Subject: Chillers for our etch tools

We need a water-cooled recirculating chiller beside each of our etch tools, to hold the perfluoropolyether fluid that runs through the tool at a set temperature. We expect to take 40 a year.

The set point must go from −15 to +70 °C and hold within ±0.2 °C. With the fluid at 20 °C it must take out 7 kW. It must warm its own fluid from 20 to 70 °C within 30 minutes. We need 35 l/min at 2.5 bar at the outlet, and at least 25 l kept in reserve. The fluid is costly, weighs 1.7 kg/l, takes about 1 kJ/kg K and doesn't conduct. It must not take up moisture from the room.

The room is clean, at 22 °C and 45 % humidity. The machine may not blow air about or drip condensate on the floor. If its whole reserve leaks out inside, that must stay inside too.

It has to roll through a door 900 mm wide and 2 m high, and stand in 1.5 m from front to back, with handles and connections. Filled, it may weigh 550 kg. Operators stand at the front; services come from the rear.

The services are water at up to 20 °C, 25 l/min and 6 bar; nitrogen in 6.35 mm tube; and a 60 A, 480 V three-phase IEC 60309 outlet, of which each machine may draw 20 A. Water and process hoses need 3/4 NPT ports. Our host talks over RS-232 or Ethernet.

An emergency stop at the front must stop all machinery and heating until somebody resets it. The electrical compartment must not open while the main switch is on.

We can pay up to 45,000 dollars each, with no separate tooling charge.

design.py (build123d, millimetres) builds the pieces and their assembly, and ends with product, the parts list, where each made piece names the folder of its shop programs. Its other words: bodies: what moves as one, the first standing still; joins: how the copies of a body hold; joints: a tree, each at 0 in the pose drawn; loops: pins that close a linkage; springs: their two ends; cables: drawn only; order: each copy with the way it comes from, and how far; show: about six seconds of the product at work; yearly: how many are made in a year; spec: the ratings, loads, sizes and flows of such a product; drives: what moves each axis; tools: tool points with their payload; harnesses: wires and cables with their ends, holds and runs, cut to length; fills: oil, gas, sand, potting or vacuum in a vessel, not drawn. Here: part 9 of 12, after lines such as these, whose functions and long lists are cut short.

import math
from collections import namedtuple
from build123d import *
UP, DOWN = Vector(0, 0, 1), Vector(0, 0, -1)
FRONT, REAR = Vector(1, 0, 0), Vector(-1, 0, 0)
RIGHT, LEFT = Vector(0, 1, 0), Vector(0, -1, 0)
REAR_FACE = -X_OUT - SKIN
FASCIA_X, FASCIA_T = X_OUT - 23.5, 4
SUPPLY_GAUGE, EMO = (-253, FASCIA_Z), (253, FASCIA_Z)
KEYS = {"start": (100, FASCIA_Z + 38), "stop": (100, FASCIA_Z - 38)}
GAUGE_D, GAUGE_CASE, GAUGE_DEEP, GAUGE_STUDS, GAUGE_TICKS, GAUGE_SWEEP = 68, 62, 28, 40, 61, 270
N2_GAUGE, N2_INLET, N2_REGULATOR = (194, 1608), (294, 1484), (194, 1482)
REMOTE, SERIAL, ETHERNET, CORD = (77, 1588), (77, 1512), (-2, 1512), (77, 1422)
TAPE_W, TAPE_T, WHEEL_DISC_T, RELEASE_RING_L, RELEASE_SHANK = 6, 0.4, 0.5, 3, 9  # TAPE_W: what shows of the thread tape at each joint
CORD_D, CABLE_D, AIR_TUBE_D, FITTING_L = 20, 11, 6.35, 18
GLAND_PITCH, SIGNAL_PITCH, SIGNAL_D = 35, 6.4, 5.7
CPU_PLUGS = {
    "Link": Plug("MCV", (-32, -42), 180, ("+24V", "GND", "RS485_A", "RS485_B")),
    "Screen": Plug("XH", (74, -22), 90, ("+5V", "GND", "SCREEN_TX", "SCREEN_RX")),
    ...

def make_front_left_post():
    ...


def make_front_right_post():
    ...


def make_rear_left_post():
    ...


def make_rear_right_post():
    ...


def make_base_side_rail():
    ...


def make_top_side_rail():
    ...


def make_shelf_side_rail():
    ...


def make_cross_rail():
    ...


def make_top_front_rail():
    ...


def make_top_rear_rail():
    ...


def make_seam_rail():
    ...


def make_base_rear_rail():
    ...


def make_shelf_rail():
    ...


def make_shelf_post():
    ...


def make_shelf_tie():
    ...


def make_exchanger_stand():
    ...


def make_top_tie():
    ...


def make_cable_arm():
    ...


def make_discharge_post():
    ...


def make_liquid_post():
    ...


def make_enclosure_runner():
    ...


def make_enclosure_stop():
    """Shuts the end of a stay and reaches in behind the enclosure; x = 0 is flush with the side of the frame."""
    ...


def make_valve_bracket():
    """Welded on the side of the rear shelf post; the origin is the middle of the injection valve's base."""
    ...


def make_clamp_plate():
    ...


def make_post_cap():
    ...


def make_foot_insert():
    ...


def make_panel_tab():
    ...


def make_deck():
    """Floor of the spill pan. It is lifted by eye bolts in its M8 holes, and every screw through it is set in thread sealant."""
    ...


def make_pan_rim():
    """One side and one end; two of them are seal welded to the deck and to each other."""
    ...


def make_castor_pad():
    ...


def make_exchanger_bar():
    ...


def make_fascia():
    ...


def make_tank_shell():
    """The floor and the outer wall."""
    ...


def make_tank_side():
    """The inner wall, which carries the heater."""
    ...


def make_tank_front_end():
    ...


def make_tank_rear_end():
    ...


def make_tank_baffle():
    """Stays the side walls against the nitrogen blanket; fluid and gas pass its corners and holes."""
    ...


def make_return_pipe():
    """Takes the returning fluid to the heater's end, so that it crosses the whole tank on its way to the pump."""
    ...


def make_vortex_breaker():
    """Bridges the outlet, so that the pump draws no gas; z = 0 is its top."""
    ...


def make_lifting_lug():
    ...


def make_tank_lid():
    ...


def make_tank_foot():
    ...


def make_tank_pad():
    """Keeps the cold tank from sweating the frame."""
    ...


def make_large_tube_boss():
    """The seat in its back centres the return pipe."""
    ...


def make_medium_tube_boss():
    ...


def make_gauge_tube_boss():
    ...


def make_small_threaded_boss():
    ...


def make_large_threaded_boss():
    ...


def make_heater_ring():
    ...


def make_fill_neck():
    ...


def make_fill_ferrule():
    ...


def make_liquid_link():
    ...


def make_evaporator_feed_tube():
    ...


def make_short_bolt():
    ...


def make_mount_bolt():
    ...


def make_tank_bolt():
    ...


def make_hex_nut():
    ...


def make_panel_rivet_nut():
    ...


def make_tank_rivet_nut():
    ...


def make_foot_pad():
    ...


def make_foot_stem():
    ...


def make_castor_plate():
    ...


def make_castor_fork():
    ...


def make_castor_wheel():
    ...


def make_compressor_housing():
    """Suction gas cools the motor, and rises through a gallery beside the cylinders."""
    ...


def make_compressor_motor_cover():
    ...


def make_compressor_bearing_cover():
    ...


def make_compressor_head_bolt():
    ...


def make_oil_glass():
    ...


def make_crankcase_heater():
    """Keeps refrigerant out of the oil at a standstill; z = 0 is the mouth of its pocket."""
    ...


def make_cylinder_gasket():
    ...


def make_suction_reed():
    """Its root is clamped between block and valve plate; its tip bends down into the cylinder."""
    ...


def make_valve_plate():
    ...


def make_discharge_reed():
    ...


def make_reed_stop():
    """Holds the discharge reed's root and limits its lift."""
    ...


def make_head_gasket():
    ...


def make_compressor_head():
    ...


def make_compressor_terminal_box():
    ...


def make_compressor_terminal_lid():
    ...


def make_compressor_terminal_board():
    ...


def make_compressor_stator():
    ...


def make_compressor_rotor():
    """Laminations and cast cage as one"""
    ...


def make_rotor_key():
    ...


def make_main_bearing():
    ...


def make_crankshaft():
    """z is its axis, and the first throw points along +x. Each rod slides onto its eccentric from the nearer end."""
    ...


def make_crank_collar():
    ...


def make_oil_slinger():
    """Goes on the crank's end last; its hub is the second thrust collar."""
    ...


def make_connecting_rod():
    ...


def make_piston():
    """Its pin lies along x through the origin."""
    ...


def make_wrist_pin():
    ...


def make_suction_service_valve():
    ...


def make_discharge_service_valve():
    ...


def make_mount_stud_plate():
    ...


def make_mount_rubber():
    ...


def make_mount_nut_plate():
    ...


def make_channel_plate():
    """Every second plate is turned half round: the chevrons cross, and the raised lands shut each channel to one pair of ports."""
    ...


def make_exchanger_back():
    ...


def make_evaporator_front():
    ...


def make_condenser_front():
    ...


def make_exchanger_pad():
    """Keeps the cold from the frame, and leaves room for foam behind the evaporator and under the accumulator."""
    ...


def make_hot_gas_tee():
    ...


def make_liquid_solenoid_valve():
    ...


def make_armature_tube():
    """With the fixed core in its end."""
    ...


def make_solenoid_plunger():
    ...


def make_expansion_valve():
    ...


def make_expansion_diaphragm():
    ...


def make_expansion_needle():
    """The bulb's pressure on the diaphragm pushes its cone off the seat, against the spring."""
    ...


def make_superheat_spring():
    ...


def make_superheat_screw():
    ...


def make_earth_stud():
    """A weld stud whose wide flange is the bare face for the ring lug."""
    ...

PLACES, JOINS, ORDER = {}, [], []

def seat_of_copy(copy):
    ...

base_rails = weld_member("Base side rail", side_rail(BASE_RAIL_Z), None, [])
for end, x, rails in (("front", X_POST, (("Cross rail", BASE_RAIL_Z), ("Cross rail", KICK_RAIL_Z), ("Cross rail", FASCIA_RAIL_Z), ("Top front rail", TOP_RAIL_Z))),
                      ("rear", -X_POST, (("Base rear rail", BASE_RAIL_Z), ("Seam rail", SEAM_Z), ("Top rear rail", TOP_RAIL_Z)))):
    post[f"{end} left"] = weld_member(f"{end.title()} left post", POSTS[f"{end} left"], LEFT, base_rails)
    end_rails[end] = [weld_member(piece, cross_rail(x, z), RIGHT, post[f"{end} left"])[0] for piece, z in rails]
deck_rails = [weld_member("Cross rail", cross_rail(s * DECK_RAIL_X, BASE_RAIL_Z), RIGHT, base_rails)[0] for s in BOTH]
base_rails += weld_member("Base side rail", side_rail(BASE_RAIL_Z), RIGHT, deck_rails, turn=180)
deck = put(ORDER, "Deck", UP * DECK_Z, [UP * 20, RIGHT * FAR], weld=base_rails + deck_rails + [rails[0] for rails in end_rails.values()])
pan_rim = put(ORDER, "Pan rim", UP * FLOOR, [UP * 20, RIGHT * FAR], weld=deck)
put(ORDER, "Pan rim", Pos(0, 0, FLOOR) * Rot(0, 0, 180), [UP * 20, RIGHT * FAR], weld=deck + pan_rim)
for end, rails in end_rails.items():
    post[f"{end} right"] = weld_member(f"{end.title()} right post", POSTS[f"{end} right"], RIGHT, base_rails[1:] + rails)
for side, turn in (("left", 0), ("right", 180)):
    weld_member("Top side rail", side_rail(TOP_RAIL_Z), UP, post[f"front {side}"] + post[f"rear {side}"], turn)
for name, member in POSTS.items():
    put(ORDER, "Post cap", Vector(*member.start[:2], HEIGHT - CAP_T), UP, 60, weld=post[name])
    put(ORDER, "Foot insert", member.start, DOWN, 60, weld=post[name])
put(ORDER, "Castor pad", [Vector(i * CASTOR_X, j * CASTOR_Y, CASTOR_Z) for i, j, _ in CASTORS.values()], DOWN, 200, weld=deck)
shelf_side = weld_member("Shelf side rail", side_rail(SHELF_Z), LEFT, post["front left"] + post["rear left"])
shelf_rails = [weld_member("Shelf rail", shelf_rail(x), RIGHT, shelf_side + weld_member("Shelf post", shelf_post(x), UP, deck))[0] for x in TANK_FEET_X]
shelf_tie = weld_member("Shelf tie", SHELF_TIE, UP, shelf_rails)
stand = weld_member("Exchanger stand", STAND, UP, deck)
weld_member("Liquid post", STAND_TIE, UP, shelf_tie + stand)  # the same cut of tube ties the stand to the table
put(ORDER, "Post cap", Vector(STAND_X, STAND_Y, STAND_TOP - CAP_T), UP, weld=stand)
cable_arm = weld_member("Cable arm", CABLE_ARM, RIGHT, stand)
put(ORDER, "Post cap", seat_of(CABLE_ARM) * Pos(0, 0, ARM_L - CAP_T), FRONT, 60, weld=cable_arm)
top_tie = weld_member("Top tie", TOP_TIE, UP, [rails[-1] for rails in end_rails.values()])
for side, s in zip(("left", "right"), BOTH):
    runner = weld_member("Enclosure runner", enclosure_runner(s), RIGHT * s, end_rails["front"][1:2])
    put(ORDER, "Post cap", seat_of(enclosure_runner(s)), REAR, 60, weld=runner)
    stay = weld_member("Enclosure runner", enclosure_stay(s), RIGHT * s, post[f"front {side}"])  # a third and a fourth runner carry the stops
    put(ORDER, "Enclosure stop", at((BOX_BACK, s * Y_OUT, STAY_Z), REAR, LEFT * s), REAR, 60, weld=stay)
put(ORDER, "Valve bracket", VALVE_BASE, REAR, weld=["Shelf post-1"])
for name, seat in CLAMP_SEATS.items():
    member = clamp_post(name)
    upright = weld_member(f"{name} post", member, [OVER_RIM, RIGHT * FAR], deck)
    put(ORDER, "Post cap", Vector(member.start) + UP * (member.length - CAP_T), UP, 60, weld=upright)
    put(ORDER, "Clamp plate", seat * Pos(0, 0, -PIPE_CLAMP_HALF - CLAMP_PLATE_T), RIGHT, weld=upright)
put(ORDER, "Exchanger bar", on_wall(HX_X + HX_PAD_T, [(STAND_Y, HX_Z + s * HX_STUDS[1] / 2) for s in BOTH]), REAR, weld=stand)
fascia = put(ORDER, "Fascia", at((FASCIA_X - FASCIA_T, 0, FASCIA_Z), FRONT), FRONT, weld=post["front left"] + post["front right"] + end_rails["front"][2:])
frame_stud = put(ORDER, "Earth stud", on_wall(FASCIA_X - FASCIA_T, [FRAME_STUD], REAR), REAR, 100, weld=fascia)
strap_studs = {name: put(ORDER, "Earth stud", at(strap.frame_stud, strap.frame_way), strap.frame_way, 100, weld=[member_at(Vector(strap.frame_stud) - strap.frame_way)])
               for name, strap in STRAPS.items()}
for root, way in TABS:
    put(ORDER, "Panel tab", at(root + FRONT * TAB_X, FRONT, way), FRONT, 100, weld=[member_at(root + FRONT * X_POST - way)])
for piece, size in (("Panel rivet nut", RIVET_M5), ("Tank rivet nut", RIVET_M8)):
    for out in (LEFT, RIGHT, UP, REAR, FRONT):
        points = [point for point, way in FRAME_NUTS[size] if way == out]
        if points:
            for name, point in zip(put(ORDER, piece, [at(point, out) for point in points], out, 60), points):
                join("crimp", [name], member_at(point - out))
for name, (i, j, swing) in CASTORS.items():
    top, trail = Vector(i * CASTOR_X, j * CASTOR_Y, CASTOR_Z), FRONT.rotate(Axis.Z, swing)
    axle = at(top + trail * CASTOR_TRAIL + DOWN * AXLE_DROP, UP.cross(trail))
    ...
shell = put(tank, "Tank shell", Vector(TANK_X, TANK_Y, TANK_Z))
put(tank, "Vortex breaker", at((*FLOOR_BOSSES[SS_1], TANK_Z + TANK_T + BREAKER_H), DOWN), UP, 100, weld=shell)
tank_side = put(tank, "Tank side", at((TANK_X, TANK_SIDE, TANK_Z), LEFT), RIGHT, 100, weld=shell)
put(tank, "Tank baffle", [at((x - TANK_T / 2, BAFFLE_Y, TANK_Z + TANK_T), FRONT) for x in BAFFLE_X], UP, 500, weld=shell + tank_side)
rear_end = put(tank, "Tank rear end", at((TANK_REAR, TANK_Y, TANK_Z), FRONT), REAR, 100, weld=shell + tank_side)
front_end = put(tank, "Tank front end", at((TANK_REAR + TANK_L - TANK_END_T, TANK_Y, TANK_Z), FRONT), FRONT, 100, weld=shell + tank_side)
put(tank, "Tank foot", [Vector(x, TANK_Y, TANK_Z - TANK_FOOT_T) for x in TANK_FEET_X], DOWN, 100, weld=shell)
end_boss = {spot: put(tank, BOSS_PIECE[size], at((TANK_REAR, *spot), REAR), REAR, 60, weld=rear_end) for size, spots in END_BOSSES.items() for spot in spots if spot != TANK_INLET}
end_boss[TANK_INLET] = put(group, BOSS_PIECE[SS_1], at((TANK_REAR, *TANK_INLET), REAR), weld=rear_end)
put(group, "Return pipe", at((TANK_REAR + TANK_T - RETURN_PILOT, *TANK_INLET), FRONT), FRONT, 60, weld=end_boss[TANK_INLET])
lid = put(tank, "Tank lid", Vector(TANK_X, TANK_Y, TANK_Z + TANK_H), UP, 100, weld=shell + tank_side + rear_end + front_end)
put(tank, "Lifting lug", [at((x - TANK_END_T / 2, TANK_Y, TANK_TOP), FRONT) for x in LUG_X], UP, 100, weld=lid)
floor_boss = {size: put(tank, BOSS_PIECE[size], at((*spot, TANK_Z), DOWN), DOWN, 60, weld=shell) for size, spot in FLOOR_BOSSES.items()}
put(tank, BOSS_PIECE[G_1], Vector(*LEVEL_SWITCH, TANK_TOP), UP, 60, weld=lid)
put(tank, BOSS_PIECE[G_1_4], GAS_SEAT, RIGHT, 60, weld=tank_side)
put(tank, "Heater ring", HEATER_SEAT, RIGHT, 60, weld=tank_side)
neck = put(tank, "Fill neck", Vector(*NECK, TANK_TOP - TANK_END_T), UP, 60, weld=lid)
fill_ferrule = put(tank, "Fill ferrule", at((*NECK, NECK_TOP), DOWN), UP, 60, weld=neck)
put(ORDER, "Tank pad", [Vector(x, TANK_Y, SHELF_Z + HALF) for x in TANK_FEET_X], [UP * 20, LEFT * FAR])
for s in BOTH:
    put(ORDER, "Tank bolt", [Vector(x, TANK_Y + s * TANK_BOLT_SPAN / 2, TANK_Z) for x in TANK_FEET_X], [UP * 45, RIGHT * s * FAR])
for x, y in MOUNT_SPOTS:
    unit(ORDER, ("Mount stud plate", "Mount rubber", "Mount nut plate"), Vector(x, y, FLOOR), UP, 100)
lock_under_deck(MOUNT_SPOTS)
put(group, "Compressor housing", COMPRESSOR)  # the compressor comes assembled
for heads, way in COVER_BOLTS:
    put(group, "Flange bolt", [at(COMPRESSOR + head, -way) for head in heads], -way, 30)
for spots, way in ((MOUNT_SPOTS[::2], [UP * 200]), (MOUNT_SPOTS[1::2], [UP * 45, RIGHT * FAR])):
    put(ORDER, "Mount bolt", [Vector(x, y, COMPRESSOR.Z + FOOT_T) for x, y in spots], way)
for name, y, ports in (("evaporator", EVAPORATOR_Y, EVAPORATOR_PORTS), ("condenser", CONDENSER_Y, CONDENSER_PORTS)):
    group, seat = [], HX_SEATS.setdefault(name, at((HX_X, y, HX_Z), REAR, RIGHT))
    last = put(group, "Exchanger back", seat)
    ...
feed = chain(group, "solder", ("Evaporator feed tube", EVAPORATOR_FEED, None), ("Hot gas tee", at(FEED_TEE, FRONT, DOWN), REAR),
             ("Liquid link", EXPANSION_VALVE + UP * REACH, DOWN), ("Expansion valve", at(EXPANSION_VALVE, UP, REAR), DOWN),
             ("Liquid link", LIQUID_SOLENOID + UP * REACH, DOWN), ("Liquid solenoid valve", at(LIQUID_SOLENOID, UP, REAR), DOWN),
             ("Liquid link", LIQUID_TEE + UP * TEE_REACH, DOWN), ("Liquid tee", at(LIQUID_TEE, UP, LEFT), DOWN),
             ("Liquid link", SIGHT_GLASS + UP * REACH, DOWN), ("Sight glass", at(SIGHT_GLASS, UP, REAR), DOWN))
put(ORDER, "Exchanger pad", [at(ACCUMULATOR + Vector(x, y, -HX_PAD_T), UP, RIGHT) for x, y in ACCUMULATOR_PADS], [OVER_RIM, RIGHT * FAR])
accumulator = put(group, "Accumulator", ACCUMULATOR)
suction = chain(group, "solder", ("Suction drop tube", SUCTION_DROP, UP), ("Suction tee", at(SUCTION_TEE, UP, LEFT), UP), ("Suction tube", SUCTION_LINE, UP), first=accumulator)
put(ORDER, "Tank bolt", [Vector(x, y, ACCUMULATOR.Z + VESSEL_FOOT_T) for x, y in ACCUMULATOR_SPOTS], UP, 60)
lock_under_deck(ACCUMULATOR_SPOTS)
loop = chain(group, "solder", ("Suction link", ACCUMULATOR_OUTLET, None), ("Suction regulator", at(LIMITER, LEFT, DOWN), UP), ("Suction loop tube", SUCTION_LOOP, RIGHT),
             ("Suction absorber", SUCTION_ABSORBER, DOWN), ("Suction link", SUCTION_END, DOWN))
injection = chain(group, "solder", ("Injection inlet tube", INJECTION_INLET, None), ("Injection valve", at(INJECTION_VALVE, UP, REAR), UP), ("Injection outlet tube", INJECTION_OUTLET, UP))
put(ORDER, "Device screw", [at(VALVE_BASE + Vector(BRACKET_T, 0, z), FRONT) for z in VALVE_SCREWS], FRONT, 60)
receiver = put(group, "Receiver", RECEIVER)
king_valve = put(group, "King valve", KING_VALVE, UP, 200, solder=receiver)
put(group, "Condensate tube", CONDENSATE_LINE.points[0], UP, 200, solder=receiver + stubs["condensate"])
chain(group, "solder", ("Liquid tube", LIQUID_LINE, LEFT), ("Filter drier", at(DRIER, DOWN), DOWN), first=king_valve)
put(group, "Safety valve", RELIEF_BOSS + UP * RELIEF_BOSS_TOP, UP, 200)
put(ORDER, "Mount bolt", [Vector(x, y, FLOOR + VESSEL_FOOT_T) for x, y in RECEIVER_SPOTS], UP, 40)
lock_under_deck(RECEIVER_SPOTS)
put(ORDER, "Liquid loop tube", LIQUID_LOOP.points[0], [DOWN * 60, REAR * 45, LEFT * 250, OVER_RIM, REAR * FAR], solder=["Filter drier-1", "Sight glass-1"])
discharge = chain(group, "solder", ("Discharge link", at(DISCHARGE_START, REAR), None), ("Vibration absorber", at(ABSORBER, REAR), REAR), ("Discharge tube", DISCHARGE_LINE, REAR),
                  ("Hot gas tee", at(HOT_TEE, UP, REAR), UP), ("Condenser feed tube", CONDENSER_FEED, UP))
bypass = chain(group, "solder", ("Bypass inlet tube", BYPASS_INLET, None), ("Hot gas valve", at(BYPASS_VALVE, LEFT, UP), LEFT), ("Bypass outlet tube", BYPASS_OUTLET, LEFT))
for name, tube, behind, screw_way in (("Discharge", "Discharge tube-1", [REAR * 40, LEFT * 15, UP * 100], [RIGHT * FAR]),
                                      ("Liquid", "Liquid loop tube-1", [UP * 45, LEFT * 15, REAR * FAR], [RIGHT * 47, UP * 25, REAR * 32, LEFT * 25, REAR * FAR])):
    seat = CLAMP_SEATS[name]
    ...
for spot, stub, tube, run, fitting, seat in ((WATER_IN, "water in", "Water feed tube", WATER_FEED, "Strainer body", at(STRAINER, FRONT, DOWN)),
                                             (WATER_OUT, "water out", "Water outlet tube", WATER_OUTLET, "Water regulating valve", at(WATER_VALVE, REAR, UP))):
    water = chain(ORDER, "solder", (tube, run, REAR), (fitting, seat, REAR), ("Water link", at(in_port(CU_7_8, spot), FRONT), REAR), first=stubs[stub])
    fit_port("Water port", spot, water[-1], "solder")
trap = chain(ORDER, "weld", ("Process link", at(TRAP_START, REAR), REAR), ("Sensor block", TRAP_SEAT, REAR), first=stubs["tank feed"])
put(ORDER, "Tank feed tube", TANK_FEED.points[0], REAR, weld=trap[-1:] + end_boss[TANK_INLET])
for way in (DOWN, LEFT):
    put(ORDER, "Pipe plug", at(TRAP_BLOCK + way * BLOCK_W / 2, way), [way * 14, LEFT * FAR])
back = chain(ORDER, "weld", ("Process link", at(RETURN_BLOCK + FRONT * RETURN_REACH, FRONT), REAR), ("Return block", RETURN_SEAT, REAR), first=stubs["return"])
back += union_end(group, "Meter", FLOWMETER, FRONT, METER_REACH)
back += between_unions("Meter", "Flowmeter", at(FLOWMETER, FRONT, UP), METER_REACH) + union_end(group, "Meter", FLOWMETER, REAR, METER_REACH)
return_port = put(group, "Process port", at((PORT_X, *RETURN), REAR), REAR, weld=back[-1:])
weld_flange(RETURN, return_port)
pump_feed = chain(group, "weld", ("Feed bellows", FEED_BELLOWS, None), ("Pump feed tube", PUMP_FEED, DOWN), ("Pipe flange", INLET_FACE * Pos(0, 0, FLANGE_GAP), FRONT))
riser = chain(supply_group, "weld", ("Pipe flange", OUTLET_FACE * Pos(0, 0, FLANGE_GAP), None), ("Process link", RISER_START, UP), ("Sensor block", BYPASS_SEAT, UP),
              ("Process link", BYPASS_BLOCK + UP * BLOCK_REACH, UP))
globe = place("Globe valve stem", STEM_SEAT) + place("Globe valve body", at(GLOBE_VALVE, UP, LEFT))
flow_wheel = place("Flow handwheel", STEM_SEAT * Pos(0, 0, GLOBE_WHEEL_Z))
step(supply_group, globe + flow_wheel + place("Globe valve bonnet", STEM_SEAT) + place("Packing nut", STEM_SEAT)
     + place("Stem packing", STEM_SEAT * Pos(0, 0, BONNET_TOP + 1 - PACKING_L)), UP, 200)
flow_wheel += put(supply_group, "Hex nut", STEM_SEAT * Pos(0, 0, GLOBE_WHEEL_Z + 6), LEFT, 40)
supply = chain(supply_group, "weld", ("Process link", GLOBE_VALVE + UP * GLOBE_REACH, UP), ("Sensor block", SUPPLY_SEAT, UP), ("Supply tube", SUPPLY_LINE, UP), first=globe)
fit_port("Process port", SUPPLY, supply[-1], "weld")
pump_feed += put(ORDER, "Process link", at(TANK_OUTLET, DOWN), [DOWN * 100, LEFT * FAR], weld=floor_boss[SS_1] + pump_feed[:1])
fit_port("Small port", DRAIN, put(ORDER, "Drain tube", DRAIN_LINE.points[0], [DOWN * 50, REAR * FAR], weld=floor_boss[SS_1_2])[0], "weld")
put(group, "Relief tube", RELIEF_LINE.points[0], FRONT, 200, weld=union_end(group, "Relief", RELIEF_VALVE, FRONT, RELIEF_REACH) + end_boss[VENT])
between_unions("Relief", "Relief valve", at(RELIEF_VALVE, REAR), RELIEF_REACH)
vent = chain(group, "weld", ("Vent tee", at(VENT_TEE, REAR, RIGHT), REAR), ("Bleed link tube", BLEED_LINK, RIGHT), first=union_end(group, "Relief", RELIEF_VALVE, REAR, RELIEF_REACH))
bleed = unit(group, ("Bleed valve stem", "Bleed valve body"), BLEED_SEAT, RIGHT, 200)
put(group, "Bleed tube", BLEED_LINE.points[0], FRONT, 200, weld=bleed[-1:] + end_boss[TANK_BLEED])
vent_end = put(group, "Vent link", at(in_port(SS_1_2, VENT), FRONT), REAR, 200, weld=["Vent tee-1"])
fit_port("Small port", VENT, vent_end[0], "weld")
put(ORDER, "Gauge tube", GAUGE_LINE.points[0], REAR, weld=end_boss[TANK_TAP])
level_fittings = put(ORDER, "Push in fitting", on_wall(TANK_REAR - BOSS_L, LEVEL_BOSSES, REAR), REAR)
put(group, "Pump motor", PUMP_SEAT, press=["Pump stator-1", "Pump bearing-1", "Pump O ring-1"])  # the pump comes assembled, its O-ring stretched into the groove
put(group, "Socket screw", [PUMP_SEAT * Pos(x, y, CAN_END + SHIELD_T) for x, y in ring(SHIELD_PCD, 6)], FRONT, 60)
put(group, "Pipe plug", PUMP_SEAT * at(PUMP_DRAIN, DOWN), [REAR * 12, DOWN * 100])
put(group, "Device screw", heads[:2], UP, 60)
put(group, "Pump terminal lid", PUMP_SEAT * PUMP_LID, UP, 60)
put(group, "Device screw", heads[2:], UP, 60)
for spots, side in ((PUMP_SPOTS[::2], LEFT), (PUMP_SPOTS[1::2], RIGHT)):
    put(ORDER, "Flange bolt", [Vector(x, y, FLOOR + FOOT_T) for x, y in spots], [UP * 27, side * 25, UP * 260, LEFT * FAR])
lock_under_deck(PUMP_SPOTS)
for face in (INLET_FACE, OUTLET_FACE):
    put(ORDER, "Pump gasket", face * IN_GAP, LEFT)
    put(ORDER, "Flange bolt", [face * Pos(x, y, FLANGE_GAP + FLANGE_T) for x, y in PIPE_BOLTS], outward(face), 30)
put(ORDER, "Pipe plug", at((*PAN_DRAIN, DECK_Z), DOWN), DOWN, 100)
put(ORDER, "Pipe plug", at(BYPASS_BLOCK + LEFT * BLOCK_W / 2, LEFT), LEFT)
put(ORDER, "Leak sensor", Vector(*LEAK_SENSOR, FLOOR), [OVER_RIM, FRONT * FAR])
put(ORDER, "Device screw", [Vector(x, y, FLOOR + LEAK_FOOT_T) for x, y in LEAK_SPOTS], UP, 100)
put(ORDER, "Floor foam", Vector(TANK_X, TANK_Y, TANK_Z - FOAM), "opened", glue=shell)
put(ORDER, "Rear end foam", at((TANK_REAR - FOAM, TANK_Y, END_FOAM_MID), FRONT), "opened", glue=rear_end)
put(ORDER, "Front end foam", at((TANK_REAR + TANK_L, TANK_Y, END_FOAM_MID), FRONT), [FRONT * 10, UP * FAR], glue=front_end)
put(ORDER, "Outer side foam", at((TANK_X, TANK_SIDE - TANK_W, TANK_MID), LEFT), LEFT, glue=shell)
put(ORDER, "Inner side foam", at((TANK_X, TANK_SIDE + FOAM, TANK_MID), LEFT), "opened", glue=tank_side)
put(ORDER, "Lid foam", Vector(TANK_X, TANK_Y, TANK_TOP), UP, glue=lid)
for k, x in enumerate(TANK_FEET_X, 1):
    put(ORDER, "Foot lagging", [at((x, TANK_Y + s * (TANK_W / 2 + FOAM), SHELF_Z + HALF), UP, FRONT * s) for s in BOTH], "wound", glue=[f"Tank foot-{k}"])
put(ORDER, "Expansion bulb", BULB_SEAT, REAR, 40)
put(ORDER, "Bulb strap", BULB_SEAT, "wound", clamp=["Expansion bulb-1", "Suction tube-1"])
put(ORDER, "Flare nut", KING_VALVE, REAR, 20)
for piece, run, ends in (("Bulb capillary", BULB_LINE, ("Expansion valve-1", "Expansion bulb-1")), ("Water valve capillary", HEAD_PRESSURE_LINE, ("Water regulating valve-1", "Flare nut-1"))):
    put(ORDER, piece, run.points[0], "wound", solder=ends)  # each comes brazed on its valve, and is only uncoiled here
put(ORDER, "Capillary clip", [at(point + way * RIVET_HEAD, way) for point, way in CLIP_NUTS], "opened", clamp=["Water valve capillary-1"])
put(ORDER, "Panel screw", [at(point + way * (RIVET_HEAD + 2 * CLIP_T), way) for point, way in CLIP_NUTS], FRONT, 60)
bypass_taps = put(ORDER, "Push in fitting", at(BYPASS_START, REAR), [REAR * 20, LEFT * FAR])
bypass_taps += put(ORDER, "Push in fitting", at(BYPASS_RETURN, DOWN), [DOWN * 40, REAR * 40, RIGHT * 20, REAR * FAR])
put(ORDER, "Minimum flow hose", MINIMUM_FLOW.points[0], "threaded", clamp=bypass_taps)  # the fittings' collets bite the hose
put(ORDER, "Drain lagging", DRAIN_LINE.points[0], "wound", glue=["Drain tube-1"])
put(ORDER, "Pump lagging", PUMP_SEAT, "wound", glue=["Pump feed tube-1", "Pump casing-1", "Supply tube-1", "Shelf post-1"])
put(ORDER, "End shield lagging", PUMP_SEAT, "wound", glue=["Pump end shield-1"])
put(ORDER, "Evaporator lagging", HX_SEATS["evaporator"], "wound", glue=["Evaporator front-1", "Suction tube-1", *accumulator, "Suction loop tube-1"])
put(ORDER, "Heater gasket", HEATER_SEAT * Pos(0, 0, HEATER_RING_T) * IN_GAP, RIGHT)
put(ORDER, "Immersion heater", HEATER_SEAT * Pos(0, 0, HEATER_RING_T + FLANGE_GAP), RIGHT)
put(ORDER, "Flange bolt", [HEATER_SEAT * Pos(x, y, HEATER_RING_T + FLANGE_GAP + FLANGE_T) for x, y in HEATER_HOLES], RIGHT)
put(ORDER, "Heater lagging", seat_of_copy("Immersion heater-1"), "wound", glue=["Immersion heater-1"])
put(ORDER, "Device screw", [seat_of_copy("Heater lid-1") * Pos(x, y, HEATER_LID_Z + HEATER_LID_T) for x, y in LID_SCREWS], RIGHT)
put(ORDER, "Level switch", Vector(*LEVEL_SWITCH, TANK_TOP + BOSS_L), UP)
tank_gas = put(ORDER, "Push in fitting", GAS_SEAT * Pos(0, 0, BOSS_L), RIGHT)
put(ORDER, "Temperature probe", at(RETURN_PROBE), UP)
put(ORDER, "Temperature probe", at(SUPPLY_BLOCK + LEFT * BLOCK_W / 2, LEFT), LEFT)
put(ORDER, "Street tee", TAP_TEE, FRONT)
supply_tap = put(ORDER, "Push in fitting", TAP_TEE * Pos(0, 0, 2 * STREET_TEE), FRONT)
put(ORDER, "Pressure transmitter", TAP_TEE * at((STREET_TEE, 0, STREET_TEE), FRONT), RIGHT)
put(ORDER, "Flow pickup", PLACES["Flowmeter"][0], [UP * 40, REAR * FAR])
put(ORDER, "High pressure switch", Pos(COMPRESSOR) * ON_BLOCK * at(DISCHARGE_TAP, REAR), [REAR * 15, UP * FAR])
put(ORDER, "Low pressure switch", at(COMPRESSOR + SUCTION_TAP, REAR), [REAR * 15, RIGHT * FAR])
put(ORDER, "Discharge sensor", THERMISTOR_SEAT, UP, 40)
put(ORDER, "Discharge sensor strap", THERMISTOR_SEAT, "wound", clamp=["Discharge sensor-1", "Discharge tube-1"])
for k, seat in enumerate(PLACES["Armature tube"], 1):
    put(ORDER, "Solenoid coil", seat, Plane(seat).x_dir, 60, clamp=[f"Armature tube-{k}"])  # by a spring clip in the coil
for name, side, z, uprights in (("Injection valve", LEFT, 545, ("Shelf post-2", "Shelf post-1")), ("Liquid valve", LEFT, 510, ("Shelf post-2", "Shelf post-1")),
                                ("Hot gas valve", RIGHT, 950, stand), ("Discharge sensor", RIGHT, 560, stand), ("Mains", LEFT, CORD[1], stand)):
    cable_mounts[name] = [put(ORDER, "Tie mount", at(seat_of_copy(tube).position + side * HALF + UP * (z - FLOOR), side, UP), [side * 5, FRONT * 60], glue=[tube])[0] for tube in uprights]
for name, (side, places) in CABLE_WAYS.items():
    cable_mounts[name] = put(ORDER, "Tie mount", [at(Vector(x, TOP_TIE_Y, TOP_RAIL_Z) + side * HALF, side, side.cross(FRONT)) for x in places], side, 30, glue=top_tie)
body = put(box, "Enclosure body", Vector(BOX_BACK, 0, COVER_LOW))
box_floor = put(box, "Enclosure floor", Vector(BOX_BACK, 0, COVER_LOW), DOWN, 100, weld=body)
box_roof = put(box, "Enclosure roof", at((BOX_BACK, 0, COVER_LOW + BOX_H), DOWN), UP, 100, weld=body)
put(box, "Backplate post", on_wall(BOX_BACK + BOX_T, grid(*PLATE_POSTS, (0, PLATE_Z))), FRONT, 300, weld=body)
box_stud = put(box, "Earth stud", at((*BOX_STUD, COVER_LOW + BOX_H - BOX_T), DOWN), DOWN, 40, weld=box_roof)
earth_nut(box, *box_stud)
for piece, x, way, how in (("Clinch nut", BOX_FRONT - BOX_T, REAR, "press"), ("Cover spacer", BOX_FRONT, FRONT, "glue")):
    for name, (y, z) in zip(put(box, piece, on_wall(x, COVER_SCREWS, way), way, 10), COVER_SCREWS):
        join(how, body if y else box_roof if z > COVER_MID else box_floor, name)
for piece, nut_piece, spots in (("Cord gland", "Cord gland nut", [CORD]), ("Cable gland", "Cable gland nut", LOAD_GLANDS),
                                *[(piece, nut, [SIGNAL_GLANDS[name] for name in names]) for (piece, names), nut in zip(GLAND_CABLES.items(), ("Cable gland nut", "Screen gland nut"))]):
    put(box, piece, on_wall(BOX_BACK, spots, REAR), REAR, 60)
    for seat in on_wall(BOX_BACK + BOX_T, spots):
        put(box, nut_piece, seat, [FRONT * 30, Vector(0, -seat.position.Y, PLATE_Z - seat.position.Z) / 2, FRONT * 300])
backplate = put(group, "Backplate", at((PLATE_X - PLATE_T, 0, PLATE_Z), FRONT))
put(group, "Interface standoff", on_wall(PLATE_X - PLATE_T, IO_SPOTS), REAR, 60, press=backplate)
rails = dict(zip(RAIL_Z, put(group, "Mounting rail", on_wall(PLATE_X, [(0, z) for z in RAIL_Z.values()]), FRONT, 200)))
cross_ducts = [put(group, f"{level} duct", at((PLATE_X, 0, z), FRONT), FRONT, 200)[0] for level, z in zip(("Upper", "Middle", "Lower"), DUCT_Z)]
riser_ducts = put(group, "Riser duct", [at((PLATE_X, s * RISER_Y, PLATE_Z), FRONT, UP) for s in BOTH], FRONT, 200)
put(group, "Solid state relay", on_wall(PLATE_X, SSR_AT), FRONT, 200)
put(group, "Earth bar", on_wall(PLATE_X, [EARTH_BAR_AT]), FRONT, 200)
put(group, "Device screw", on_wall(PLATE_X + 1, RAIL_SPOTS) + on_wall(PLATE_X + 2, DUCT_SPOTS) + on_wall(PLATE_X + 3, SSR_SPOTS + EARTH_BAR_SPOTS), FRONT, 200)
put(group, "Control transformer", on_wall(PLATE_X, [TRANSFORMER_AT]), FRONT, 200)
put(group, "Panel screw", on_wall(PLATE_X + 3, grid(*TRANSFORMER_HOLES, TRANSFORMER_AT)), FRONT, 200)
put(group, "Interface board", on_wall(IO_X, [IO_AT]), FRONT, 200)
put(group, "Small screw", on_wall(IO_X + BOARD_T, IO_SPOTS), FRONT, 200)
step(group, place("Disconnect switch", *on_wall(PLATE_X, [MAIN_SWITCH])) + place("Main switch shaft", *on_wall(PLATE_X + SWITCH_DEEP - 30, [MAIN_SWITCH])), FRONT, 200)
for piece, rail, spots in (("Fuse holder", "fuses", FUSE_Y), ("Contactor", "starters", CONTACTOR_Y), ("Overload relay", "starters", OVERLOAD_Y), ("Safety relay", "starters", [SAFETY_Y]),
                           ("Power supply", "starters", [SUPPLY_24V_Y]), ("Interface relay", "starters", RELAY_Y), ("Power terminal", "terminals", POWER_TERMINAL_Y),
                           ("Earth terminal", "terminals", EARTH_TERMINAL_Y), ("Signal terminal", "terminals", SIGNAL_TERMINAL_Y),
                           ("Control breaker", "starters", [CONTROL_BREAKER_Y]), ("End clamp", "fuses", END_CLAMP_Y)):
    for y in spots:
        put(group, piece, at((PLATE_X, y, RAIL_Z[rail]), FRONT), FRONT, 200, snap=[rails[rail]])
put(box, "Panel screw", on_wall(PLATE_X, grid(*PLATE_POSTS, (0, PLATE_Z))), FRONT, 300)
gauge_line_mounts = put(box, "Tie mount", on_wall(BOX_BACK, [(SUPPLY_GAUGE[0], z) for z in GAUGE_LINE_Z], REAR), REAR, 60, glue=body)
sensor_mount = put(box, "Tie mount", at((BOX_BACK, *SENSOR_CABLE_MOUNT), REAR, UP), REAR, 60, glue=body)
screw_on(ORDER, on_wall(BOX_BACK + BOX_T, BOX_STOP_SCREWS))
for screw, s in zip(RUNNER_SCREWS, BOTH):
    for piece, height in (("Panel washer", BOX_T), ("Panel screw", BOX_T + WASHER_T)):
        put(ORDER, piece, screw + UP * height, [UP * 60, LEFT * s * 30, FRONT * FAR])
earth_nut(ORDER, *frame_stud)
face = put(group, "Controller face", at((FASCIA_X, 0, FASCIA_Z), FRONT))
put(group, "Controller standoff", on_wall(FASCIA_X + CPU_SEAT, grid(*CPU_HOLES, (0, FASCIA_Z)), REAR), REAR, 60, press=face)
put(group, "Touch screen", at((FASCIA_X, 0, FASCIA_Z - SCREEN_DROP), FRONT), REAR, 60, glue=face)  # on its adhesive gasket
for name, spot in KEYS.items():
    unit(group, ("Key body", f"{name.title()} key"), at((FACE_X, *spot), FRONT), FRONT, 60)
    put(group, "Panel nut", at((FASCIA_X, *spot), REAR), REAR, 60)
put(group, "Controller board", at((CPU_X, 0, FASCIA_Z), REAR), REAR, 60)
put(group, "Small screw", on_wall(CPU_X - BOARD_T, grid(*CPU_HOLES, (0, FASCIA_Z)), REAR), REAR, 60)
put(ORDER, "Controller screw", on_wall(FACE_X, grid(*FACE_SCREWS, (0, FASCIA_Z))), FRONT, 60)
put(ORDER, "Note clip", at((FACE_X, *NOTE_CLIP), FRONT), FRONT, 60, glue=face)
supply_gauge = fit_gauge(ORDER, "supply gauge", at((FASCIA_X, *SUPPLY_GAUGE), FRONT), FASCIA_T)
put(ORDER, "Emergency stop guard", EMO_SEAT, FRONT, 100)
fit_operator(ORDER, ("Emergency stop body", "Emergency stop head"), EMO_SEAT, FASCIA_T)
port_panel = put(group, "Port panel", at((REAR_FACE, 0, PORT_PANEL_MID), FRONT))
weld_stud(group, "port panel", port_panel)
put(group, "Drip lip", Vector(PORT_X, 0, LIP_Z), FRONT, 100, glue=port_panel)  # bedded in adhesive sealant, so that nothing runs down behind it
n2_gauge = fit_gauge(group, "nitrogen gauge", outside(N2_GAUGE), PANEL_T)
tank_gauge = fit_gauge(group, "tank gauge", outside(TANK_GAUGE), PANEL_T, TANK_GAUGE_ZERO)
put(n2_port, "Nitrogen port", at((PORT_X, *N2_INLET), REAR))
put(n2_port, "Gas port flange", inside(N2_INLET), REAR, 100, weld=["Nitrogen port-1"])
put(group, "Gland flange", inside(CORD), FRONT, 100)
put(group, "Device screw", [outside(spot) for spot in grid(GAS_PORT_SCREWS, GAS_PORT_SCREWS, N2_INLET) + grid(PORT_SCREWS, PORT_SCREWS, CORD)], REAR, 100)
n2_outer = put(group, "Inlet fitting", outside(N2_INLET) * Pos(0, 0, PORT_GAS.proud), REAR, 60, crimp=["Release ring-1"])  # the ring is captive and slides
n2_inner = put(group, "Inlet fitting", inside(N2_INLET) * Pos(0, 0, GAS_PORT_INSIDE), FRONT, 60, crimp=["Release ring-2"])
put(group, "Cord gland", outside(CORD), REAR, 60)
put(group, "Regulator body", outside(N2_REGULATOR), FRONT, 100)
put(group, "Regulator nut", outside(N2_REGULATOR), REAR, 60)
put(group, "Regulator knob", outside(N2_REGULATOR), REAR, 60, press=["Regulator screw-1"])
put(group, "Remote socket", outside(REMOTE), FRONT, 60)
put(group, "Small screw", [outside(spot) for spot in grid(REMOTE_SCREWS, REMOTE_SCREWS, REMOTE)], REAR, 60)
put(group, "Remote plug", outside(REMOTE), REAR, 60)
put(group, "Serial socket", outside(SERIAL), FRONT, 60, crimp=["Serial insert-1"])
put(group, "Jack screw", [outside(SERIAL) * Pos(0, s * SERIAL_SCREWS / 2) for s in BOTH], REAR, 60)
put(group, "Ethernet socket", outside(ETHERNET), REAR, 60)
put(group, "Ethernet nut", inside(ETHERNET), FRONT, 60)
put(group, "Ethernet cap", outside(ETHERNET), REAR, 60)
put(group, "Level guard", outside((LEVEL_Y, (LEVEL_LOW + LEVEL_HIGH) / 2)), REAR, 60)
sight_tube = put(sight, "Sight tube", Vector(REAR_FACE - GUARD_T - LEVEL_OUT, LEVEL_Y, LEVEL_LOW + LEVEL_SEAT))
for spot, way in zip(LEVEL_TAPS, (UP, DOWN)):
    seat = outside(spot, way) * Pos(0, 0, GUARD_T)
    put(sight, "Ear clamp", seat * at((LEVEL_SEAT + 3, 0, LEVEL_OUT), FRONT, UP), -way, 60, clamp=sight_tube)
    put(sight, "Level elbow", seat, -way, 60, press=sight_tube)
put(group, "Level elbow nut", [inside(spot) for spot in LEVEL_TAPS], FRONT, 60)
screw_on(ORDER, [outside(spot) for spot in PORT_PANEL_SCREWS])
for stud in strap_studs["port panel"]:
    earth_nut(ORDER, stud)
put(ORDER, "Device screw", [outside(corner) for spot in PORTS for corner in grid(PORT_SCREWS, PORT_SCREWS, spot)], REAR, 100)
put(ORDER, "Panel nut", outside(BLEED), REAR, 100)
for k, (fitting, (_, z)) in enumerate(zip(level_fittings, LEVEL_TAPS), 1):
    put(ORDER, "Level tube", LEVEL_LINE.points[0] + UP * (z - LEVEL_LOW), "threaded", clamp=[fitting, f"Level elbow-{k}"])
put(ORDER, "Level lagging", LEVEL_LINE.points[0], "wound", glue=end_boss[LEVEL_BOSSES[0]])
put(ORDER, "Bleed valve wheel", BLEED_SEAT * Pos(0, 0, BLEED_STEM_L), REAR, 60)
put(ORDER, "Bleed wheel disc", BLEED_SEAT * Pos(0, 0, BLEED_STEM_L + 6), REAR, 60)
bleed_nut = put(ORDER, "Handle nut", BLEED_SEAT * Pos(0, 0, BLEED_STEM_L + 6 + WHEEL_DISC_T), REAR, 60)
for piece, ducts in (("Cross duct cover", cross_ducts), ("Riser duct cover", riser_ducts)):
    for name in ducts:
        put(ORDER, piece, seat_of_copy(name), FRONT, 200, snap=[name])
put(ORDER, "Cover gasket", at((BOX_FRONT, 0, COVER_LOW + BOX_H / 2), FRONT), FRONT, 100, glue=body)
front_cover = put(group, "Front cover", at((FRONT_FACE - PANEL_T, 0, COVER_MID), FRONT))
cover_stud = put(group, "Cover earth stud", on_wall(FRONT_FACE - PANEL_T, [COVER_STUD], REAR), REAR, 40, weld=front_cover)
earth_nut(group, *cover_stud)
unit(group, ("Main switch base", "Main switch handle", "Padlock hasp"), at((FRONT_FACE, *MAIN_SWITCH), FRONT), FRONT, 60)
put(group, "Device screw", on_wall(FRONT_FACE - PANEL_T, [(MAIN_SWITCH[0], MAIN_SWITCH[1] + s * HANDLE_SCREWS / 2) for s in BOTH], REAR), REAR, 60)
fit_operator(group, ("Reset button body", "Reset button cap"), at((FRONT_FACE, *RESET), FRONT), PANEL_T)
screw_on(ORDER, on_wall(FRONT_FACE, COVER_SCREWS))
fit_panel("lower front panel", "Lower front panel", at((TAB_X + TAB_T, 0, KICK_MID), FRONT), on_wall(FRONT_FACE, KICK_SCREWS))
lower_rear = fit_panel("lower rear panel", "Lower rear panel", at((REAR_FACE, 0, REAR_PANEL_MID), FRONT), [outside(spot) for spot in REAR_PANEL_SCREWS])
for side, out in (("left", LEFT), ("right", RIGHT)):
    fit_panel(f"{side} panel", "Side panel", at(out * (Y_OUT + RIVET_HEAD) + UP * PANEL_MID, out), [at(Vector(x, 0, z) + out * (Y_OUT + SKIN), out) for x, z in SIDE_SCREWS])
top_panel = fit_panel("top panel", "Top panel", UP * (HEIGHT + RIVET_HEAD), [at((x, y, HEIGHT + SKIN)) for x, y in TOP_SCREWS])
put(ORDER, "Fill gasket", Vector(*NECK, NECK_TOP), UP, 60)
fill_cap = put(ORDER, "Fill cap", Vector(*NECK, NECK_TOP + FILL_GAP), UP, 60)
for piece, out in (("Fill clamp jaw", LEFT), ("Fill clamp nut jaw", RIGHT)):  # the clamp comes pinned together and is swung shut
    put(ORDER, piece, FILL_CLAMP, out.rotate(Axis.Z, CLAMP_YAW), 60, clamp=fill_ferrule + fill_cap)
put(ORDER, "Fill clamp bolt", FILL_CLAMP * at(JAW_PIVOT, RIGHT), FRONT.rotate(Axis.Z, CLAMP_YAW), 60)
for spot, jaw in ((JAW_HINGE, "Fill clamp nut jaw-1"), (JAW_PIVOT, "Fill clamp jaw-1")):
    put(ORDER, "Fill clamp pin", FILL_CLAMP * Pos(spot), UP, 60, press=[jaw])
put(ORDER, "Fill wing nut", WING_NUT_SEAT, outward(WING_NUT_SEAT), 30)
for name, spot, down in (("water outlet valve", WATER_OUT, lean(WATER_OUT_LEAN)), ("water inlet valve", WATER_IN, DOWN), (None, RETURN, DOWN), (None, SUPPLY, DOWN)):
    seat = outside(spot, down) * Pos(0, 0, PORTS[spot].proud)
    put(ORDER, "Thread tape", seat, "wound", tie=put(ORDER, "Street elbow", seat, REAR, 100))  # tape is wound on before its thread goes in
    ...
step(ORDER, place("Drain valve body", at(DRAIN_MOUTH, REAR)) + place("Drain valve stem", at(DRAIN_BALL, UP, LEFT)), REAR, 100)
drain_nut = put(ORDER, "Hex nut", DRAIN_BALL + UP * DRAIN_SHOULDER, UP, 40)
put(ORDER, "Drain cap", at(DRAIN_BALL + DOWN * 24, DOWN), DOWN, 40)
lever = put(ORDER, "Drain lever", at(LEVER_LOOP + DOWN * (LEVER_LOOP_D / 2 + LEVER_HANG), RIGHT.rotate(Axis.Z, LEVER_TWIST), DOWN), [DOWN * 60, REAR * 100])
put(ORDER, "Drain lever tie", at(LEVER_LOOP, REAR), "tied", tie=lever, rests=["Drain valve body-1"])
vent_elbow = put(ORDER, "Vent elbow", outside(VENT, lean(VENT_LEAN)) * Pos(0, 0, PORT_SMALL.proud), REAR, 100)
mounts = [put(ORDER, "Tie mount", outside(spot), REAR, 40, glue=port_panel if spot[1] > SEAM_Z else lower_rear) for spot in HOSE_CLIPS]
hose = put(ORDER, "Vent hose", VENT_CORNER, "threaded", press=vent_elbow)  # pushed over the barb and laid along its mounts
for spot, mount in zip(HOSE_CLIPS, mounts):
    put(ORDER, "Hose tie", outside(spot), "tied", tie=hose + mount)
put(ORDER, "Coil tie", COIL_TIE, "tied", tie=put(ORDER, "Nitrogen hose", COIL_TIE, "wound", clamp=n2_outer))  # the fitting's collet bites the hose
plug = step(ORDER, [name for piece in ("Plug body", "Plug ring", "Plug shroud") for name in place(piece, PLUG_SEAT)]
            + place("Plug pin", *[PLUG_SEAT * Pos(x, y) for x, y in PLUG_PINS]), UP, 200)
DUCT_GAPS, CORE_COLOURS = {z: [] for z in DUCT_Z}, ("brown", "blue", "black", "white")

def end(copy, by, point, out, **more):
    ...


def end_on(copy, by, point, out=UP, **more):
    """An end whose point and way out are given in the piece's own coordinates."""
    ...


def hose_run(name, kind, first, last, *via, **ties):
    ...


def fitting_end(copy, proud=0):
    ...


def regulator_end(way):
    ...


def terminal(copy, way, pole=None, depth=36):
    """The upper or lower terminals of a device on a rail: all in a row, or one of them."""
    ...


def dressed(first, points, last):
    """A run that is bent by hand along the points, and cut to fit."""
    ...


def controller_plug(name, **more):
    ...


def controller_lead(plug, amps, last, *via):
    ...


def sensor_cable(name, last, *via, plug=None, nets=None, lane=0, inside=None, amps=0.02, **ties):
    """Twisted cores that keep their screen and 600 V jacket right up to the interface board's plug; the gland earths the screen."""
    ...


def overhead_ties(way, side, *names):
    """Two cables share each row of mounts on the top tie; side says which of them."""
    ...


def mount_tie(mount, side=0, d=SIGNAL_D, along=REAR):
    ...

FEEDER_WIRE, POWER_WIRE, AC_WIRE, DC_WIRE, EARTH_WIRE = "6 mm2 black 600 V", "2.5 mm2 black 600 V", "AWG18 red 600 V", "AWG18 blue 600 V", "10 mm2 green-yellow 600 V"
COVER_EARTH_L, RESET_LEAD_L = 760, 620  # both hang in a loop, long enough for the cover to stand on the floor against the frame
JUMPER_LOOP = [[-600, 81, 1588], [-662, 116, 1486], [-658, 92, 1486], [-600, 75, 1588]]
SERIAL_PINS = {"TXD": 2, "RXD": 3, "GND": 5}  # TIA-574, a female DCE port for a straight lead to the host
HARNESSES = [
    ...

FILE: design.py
    sensor_cable("Controller", controller_plug("Link"), 365, plug="Link", nets=("LINK_24V>+24V", *CPU_PLUGS["Link"].nets[1:]), lane=-13, amps=0.3),
    *[controller_lead(f"{name.title()} key", 0.01, end_on(f"Key body-{k}", "solder", (0, 0, -32), DOWN, pitch=3), 40) for k, name in enumerate(KEYS, 1)],
    controller_lead("Screen", 0.4, end_on("Touch screen-1", "lead", (-72, -19, -6), REAR), 55),
    {"name": "Serial cable", "after": "@port panel",
     "ends": {"board": controller_plug("Serial"),
              "socket": end_on("Serial socket-1", "solder", (0, 0, -14), DOWN,
                               pins={str(pin): list((seat_of_copy("Serial socket-1") * Pos(1.42, 2.77 * (pin - 3), -14)).position) for pin in SERIAL_PINS.values()})},
     "holds": overhead_ties("under", 1, "front", "middle", "rear"), "runs": [["board", 205, "front", 290, "middle", 290, "rear", 280, "socket"]],
     "cables": [{"kind": "3x0.34 grey screened cable", "d": SIGNAL_D, "from": "board", "to": "socket",
                 "cores": [[net, str(k), str(SERIAL_PINS[net]), colour, 0.01] for k, (net, colour) in enumerate(zip(CPU_PLUGS["Serial"].nets, CORE_COLOURS), 1)]}]},
    {"name": "Ethernet cable", "after": "@port panel",
     "ends": {"board": controller_plug("Ethernet", out=list(RIGHT)), "socket": end_on("Ethernet socket-1", "RJ45", (0, 0, -24), DOWN, row=list(RIGHT))},
     "holds": overhead_ties("under", -1, "front", "middle", "rear"), "runs": [["board", 245, [420, 140, 1600], "front", 290, "middle", 290, "rear", 270, "socket"]],
     "cables": [{"kind": "Cat6 cable blue", "d": SIGNAL_D, "from": "board", "to": "socket"}]},
    {"name": "Reset lead", "after": "@port panel",
     "ends": {"relay": terminal("Safety relay-1", UP, depth=85), "button": end_on("Contact block-2", "ferrule", (0, -14, -40), LEFT, row=list(RIGHT), pitch=10)},
     "runs": [{"via": ["relay", RESET_LEAD_L, [470, 90, 1240], [490, 140, 1120], [490, 200, 1100], [490, 205, 1250], "button"], "cover": "spiral"}], "wires": [["S33", "relay.1", "button.1", DC_WIRE, 0.1], ["S34", "relay.2", "button.2", DC_WIRE, 0.1]]},
    hose_run("Nitrogen to regulator", "PU hose 6.35x4 blue", fitting_end(*n2_inner, RELEASE_RING_L), regulator_end(RIGHT), 145),
    hose_run("Nitrogen to gauge", "PU hose 6.35x4 blue", regulator_end(UP), end(n2_gauge, "fitting", (REAR_FACE + GAUGE_DEEP + 24, *N2_GAUGE), FRONT), 165),
    hose_run("Nitrogen to tank", "PFA hose 6.35x4 white", regulator_end(LEFT), fitting_end(*tank_gas), 400),
    hose_run("Supply gauge line", "PFA hose 6.35x4 white", fitting_end(*supply_tap), end(supply_gauge, "fitting", (FASCIA_X - GAUGE_DEEP - 24, *SUPPLY_GAUGE), REAR),
             425, "low", 202, "middle", 202, "high", 255, **{name: mount_tie(mount, d=AIR_TUBE_D, along=UP) for name, mount in zip(("low", "middle", "high"), gauge_line_mounts)}),
    {"name": "Remote jumper",
     "ends": {name: end("Remote plug-1", "lead", Vector(REAR_FACE - 28, *REMOTE) + aside * 3, REAR) for name, aside in (("a", RIGHT), ("b", LEFT))},
     "runs": [dressed("a", JUMPER_LOOP, "b")],
     "wires": [["+24V>REMOTE", "a.1", "b.1", "AWG16 blue", 0.1]]},
]


def line(d, finish, *points):
    return {"d": d, "finish": finish, "through": [["frame", list(point), list(way)] for point, way in points]}


CAP_AT = Vector(REAR_FACE, *ETHERNET)
CABLES = [
    line(3, "black rubber", (CAP_AT + Vector(-23.5, 0, -4), DOWN), (CAP_AT + Vector(-16, -12, -54), LEFT), (CAP_AT + Vector(-2, -19, -6), UP)),  # the dust cap's tether
]

def copies(piece, shape):
    return [spot * shape for spot in PLACES[piece]]


if __name__ == "__main__":
    assembly = Compound(children=[
        *copies("Base side rail", make_base_side_rail()),  # Base side rail
        *copies("Front left post", make_front_left_post()),  # Front left post
        *copies("Cross rail", make_cross_rail()),  # Cross rail
        *copies("Top front rail", make_top_front_rail()),  # Top front rail
        *copies("Rear left post", make_rear_left_post()),  # Rear left post
        *copies("Base rear rail", make_base_rear_rail()),  # Base rear rail
        *copies("Seam rail", make_seam_rail()),  # Seam rail
        *copies("Top rear rail", make_top_rear_rail()),  # Top rear rail
        *copies("Deck", make_deck()),  # Deck
        *copies("Pan rim", make_pan_rim()),  # Pan rim
        *copies("Front right post", make_front_right_post()),  # Front right post
        *copies("Rear right post", make_rear_right_post()),  # Rear right post
        *copies("Top side rail", make_top_side_rail()),  # Top side rail
        *copies("Post cap", make_post_cap()),  # Post cap
        *copies("Foot insert", make_foot_insert()),  # Foot insert
        *copies("Castor pad", make_castor_pad()),  # Castor pad
        *copies("Shelf side rail", make_shelf_side_rail()),  # Shelf side rail
        *copies("Shelf post", make_shelf_post()),  # Shelf post
        *copies("Shelf rail", make_shelf_rail()),  # Shelf rail
        *copies("Shelf tie", make_shelf_tie()),  # Shelf tie
        *copies("Exchanger stand", make_exchanger_stand()),  # Exchanger stand
        *copies("Top tie", make_top_tie()),  # Top tie
        *copies("Cable arm", make_cable_arm()),  # Cable arm
        *copies("Discharge post", make_discharge_post()),  # Discharge post
        *copies("Clamp plate", make_clamp_plate()),  # Clamp plate
        *copies("Liquid post", make_liquid_post()),  # Liquid post
        *copies("Enclosure runner", make_enclosure_runner()),  # Enclosure runner
        *copies("Enclosure stop", make_enclosure_stop()),  # Enclosure stop
        *copies("Valve bracket", make_valve_bracket()),  # Valve bracket
        *copies("Exchanger bar", make_exchanger_bar()),  # Exchanger bar
        *copies("Fascia", make_fascia()),  # Fascia
        *copies("Earth stud", make_earth_stud()),  # Earth stud
        *copies("Panel tab", make_panel_tab()),  # Panel tab
        *copies("Panel rivet nut", make_panel_rivet_nut()),  # Panel rivet nut
        *copies("Tank rivet nut", make_tank_rivet_nut()),  # Tank rivet nut
        *copies("Castor plate", make_castor_plate()),  # Castor plate
        *copies("Castor fork", make_castor_fork()),  # Castor fork
        *copies("Castor wheel", make_castor_wheel()),  # Castor wheel
        *copies("Short bolt", make_short_bolt()),  # Short bolt
        *copies("Foot stem", make_foot_stem()),  # Foot stem
        *copies("Foot pad", make_foot_pad()),  # Foot pad
        *copies("Tank shell", make_tank_shell()),  # Tank shell
        *copies("Vortex breaker", make_vortex_breaker()),  # Vortex breaker
        *copies("Tank side", make_tank_side()),  # Tank side
        *copies("Tank baffle", make_tank_baffle()),  # Tank baffle
        *copies("Tank rear end", make_tank_rear_end()),  # Tank rear end
        *copies("Tank front end", make_tank_front_end()),  # Tank front end
        *copies("Tank lid", make_tank_lid()),  # Tank lid
        *copies("Lifting lug", make_lifting_lug()),  # Lifting lug
        *copies("Tank foot", make_tank_foot()),  # Tank foot
        *copies("Medium tube boss", make_medium_tube_boss()),  # Medium tube boss
        *copies("Gauge tube boss", make_gauge_tube_boss()),  # Gauge tube boss
        *copies("Large tube boss", make_large_tube_boss()),  # Large tube boss
        *copies("Return pipe", make_return_pipe()),  # Return pipe
        *copies("Large threaded boss", make_large_threaded_boss()),  # Large threaded boss
        *copies("Small threaded boss", make_small_threaded_boss()),  # Small threaded boss
        *copies("Heater ring", make_heater_ring()),  # Heater ring
        *copies("Fill neck", make_fill_neck()),  # Fill neck
        *copies("Fill ferrule", make_fill_ferrule()),  # Fill ferrule
        *copies("Tank pad", make_tank_pad()),  # Tank pad
        *copies("Tank bolt", make_tank_bolt()),  # Tank bolt
        *copies("Mount stud plate", make_mount_stud_plate()),  # Mount stud plate
        *copies("Mount rubber", make_mount_rubber()),  # Mount rubber
        *copies("Mount nut plate", make_mount_nut_plate()),  # Mount nut plate
        *copies("Compressor housing", make_compressor_housing()),  # Compressor housing
        *copies("Compressor motor cover", make_compressor_motor_cover()),  # Compressor motor cover
        *copies("Compressor bearing cover", make_compressor_bearing_cover()),  # Compressor bearing cover
        *copies("Oil glass", make_oil_glass()),  # Oil glass
        *copies("Compressor stator", make_compressor_stator()),  # Compressor stator
        *copies("Crankshaft", make_crankshaft()),  # Crankshaft
        *copies("Compressor rotor", make_compressor_rotor()),  # Compressor rotor
        *copies("Rotor key", make_rotor_key()),  # Rotor key
        *copies("Oil slinger", make_oil_slinger()),  # Oil slinger
        *copies("Crank collar", make_crank_collar()),  # Crank collar
        *copies("Cylinder gasket", make_cylinder_gasket()),  # Cylinder gasket
        *copies("Valve plate", make_valve_plate()),  # Valve plate
        *copies("Head gasket", make_head_gasket()),  # Head gasket
        *copies("Compressor head", make_compressor_head()),  # Compressor head
        *copies("Suction reed", make_suction_reed()),  # Suction reed
        *copies("Discharge reed", make_discharge_reed()),  # Discharge reed
        *copies("Reed stop", make_reed_stop()),  # Reed stop
        *copies("Piston", make_piston()),  # Piston
        *copies("Wrist pin", make_wrist_pin()),  # Wrist pin
        *copies("Compressor terminal box", make_compressor_terminal_box()),  # Compressor terminal box
        *copies("Compressor terminal lid", make_compressor_terminal_lid()),  # Compressor terminal lid
        *copies("Compressor terminal board", make_compressor_terminal_board()),  # Compressor terminal board
        *copies("Connecting rod", make_connecting_rod()),  # Connecting rod
        *copies("Main bearing", make_main_bearing()),  # Main bearing
        *copies("Compressor head bolt", make_compressor_head_bolt()),  # Compressor head bolt
        *copies("Crankcase heater", make_crankcase_heater()),  # Crankcase heater
        *copies("Suction service valve", make_suction_service_valve()),  # Suction service valve
        *copies("Discharge service valve", make_discharge_service_valve()),  # Discharge service valve
        *copies("Mount bolt", make_mount_bolt()),  # Mount bolt
        *copies("Exchanger back", make_exchanger_back()),  # Exchanger back
        *copies("Channel plate", make_channel_plate()),  # Channel plate
        *copies("Evaporator front", make_evaporator_front()),  # Evaporator front
        *copies("Condenser front", make_condenser_front()),  # Condenser front
        *copies("Exchanger pad", make_exchanger_pad()),  # Exchanger pad
        *copies("Hex nut", make_hex_nut()),  # Hex nut
        *copies("Evaporator feed tube", make_evaporator_feed_tube()),  # Evaporator feed tube
        *copies("Hot gas tee", make_hot_gas_tee()),  # Hot gas tee
        *copies("Liquid link", make_liquid_link()),  # Liquid link
        *copies("Expansion valve", make_expansion_valve()),  # Expansion valve
        *copies("Expansion diaphragm", make_expansion_diaphragm()),  # Expansion diaphragm
        *copies("Expansion needle", make_expansion_needle()),  # Expansion needle
        *copies("Superheat spring", make_superheat_spring()),  # Superheat spring
        *copies("Superheat screw", make_superheat_screw()),  # Superheat screw
        *copies("Liquid solenoid valve", make_liquid_solenoid_valve()),  # Liquid solenoid valve
        *copies("Armature tube", make_armature_tube()),  # Armature tube
        *copies("Solenoid plunger", make_solenoid_plunger()),  # Solenoid plunger
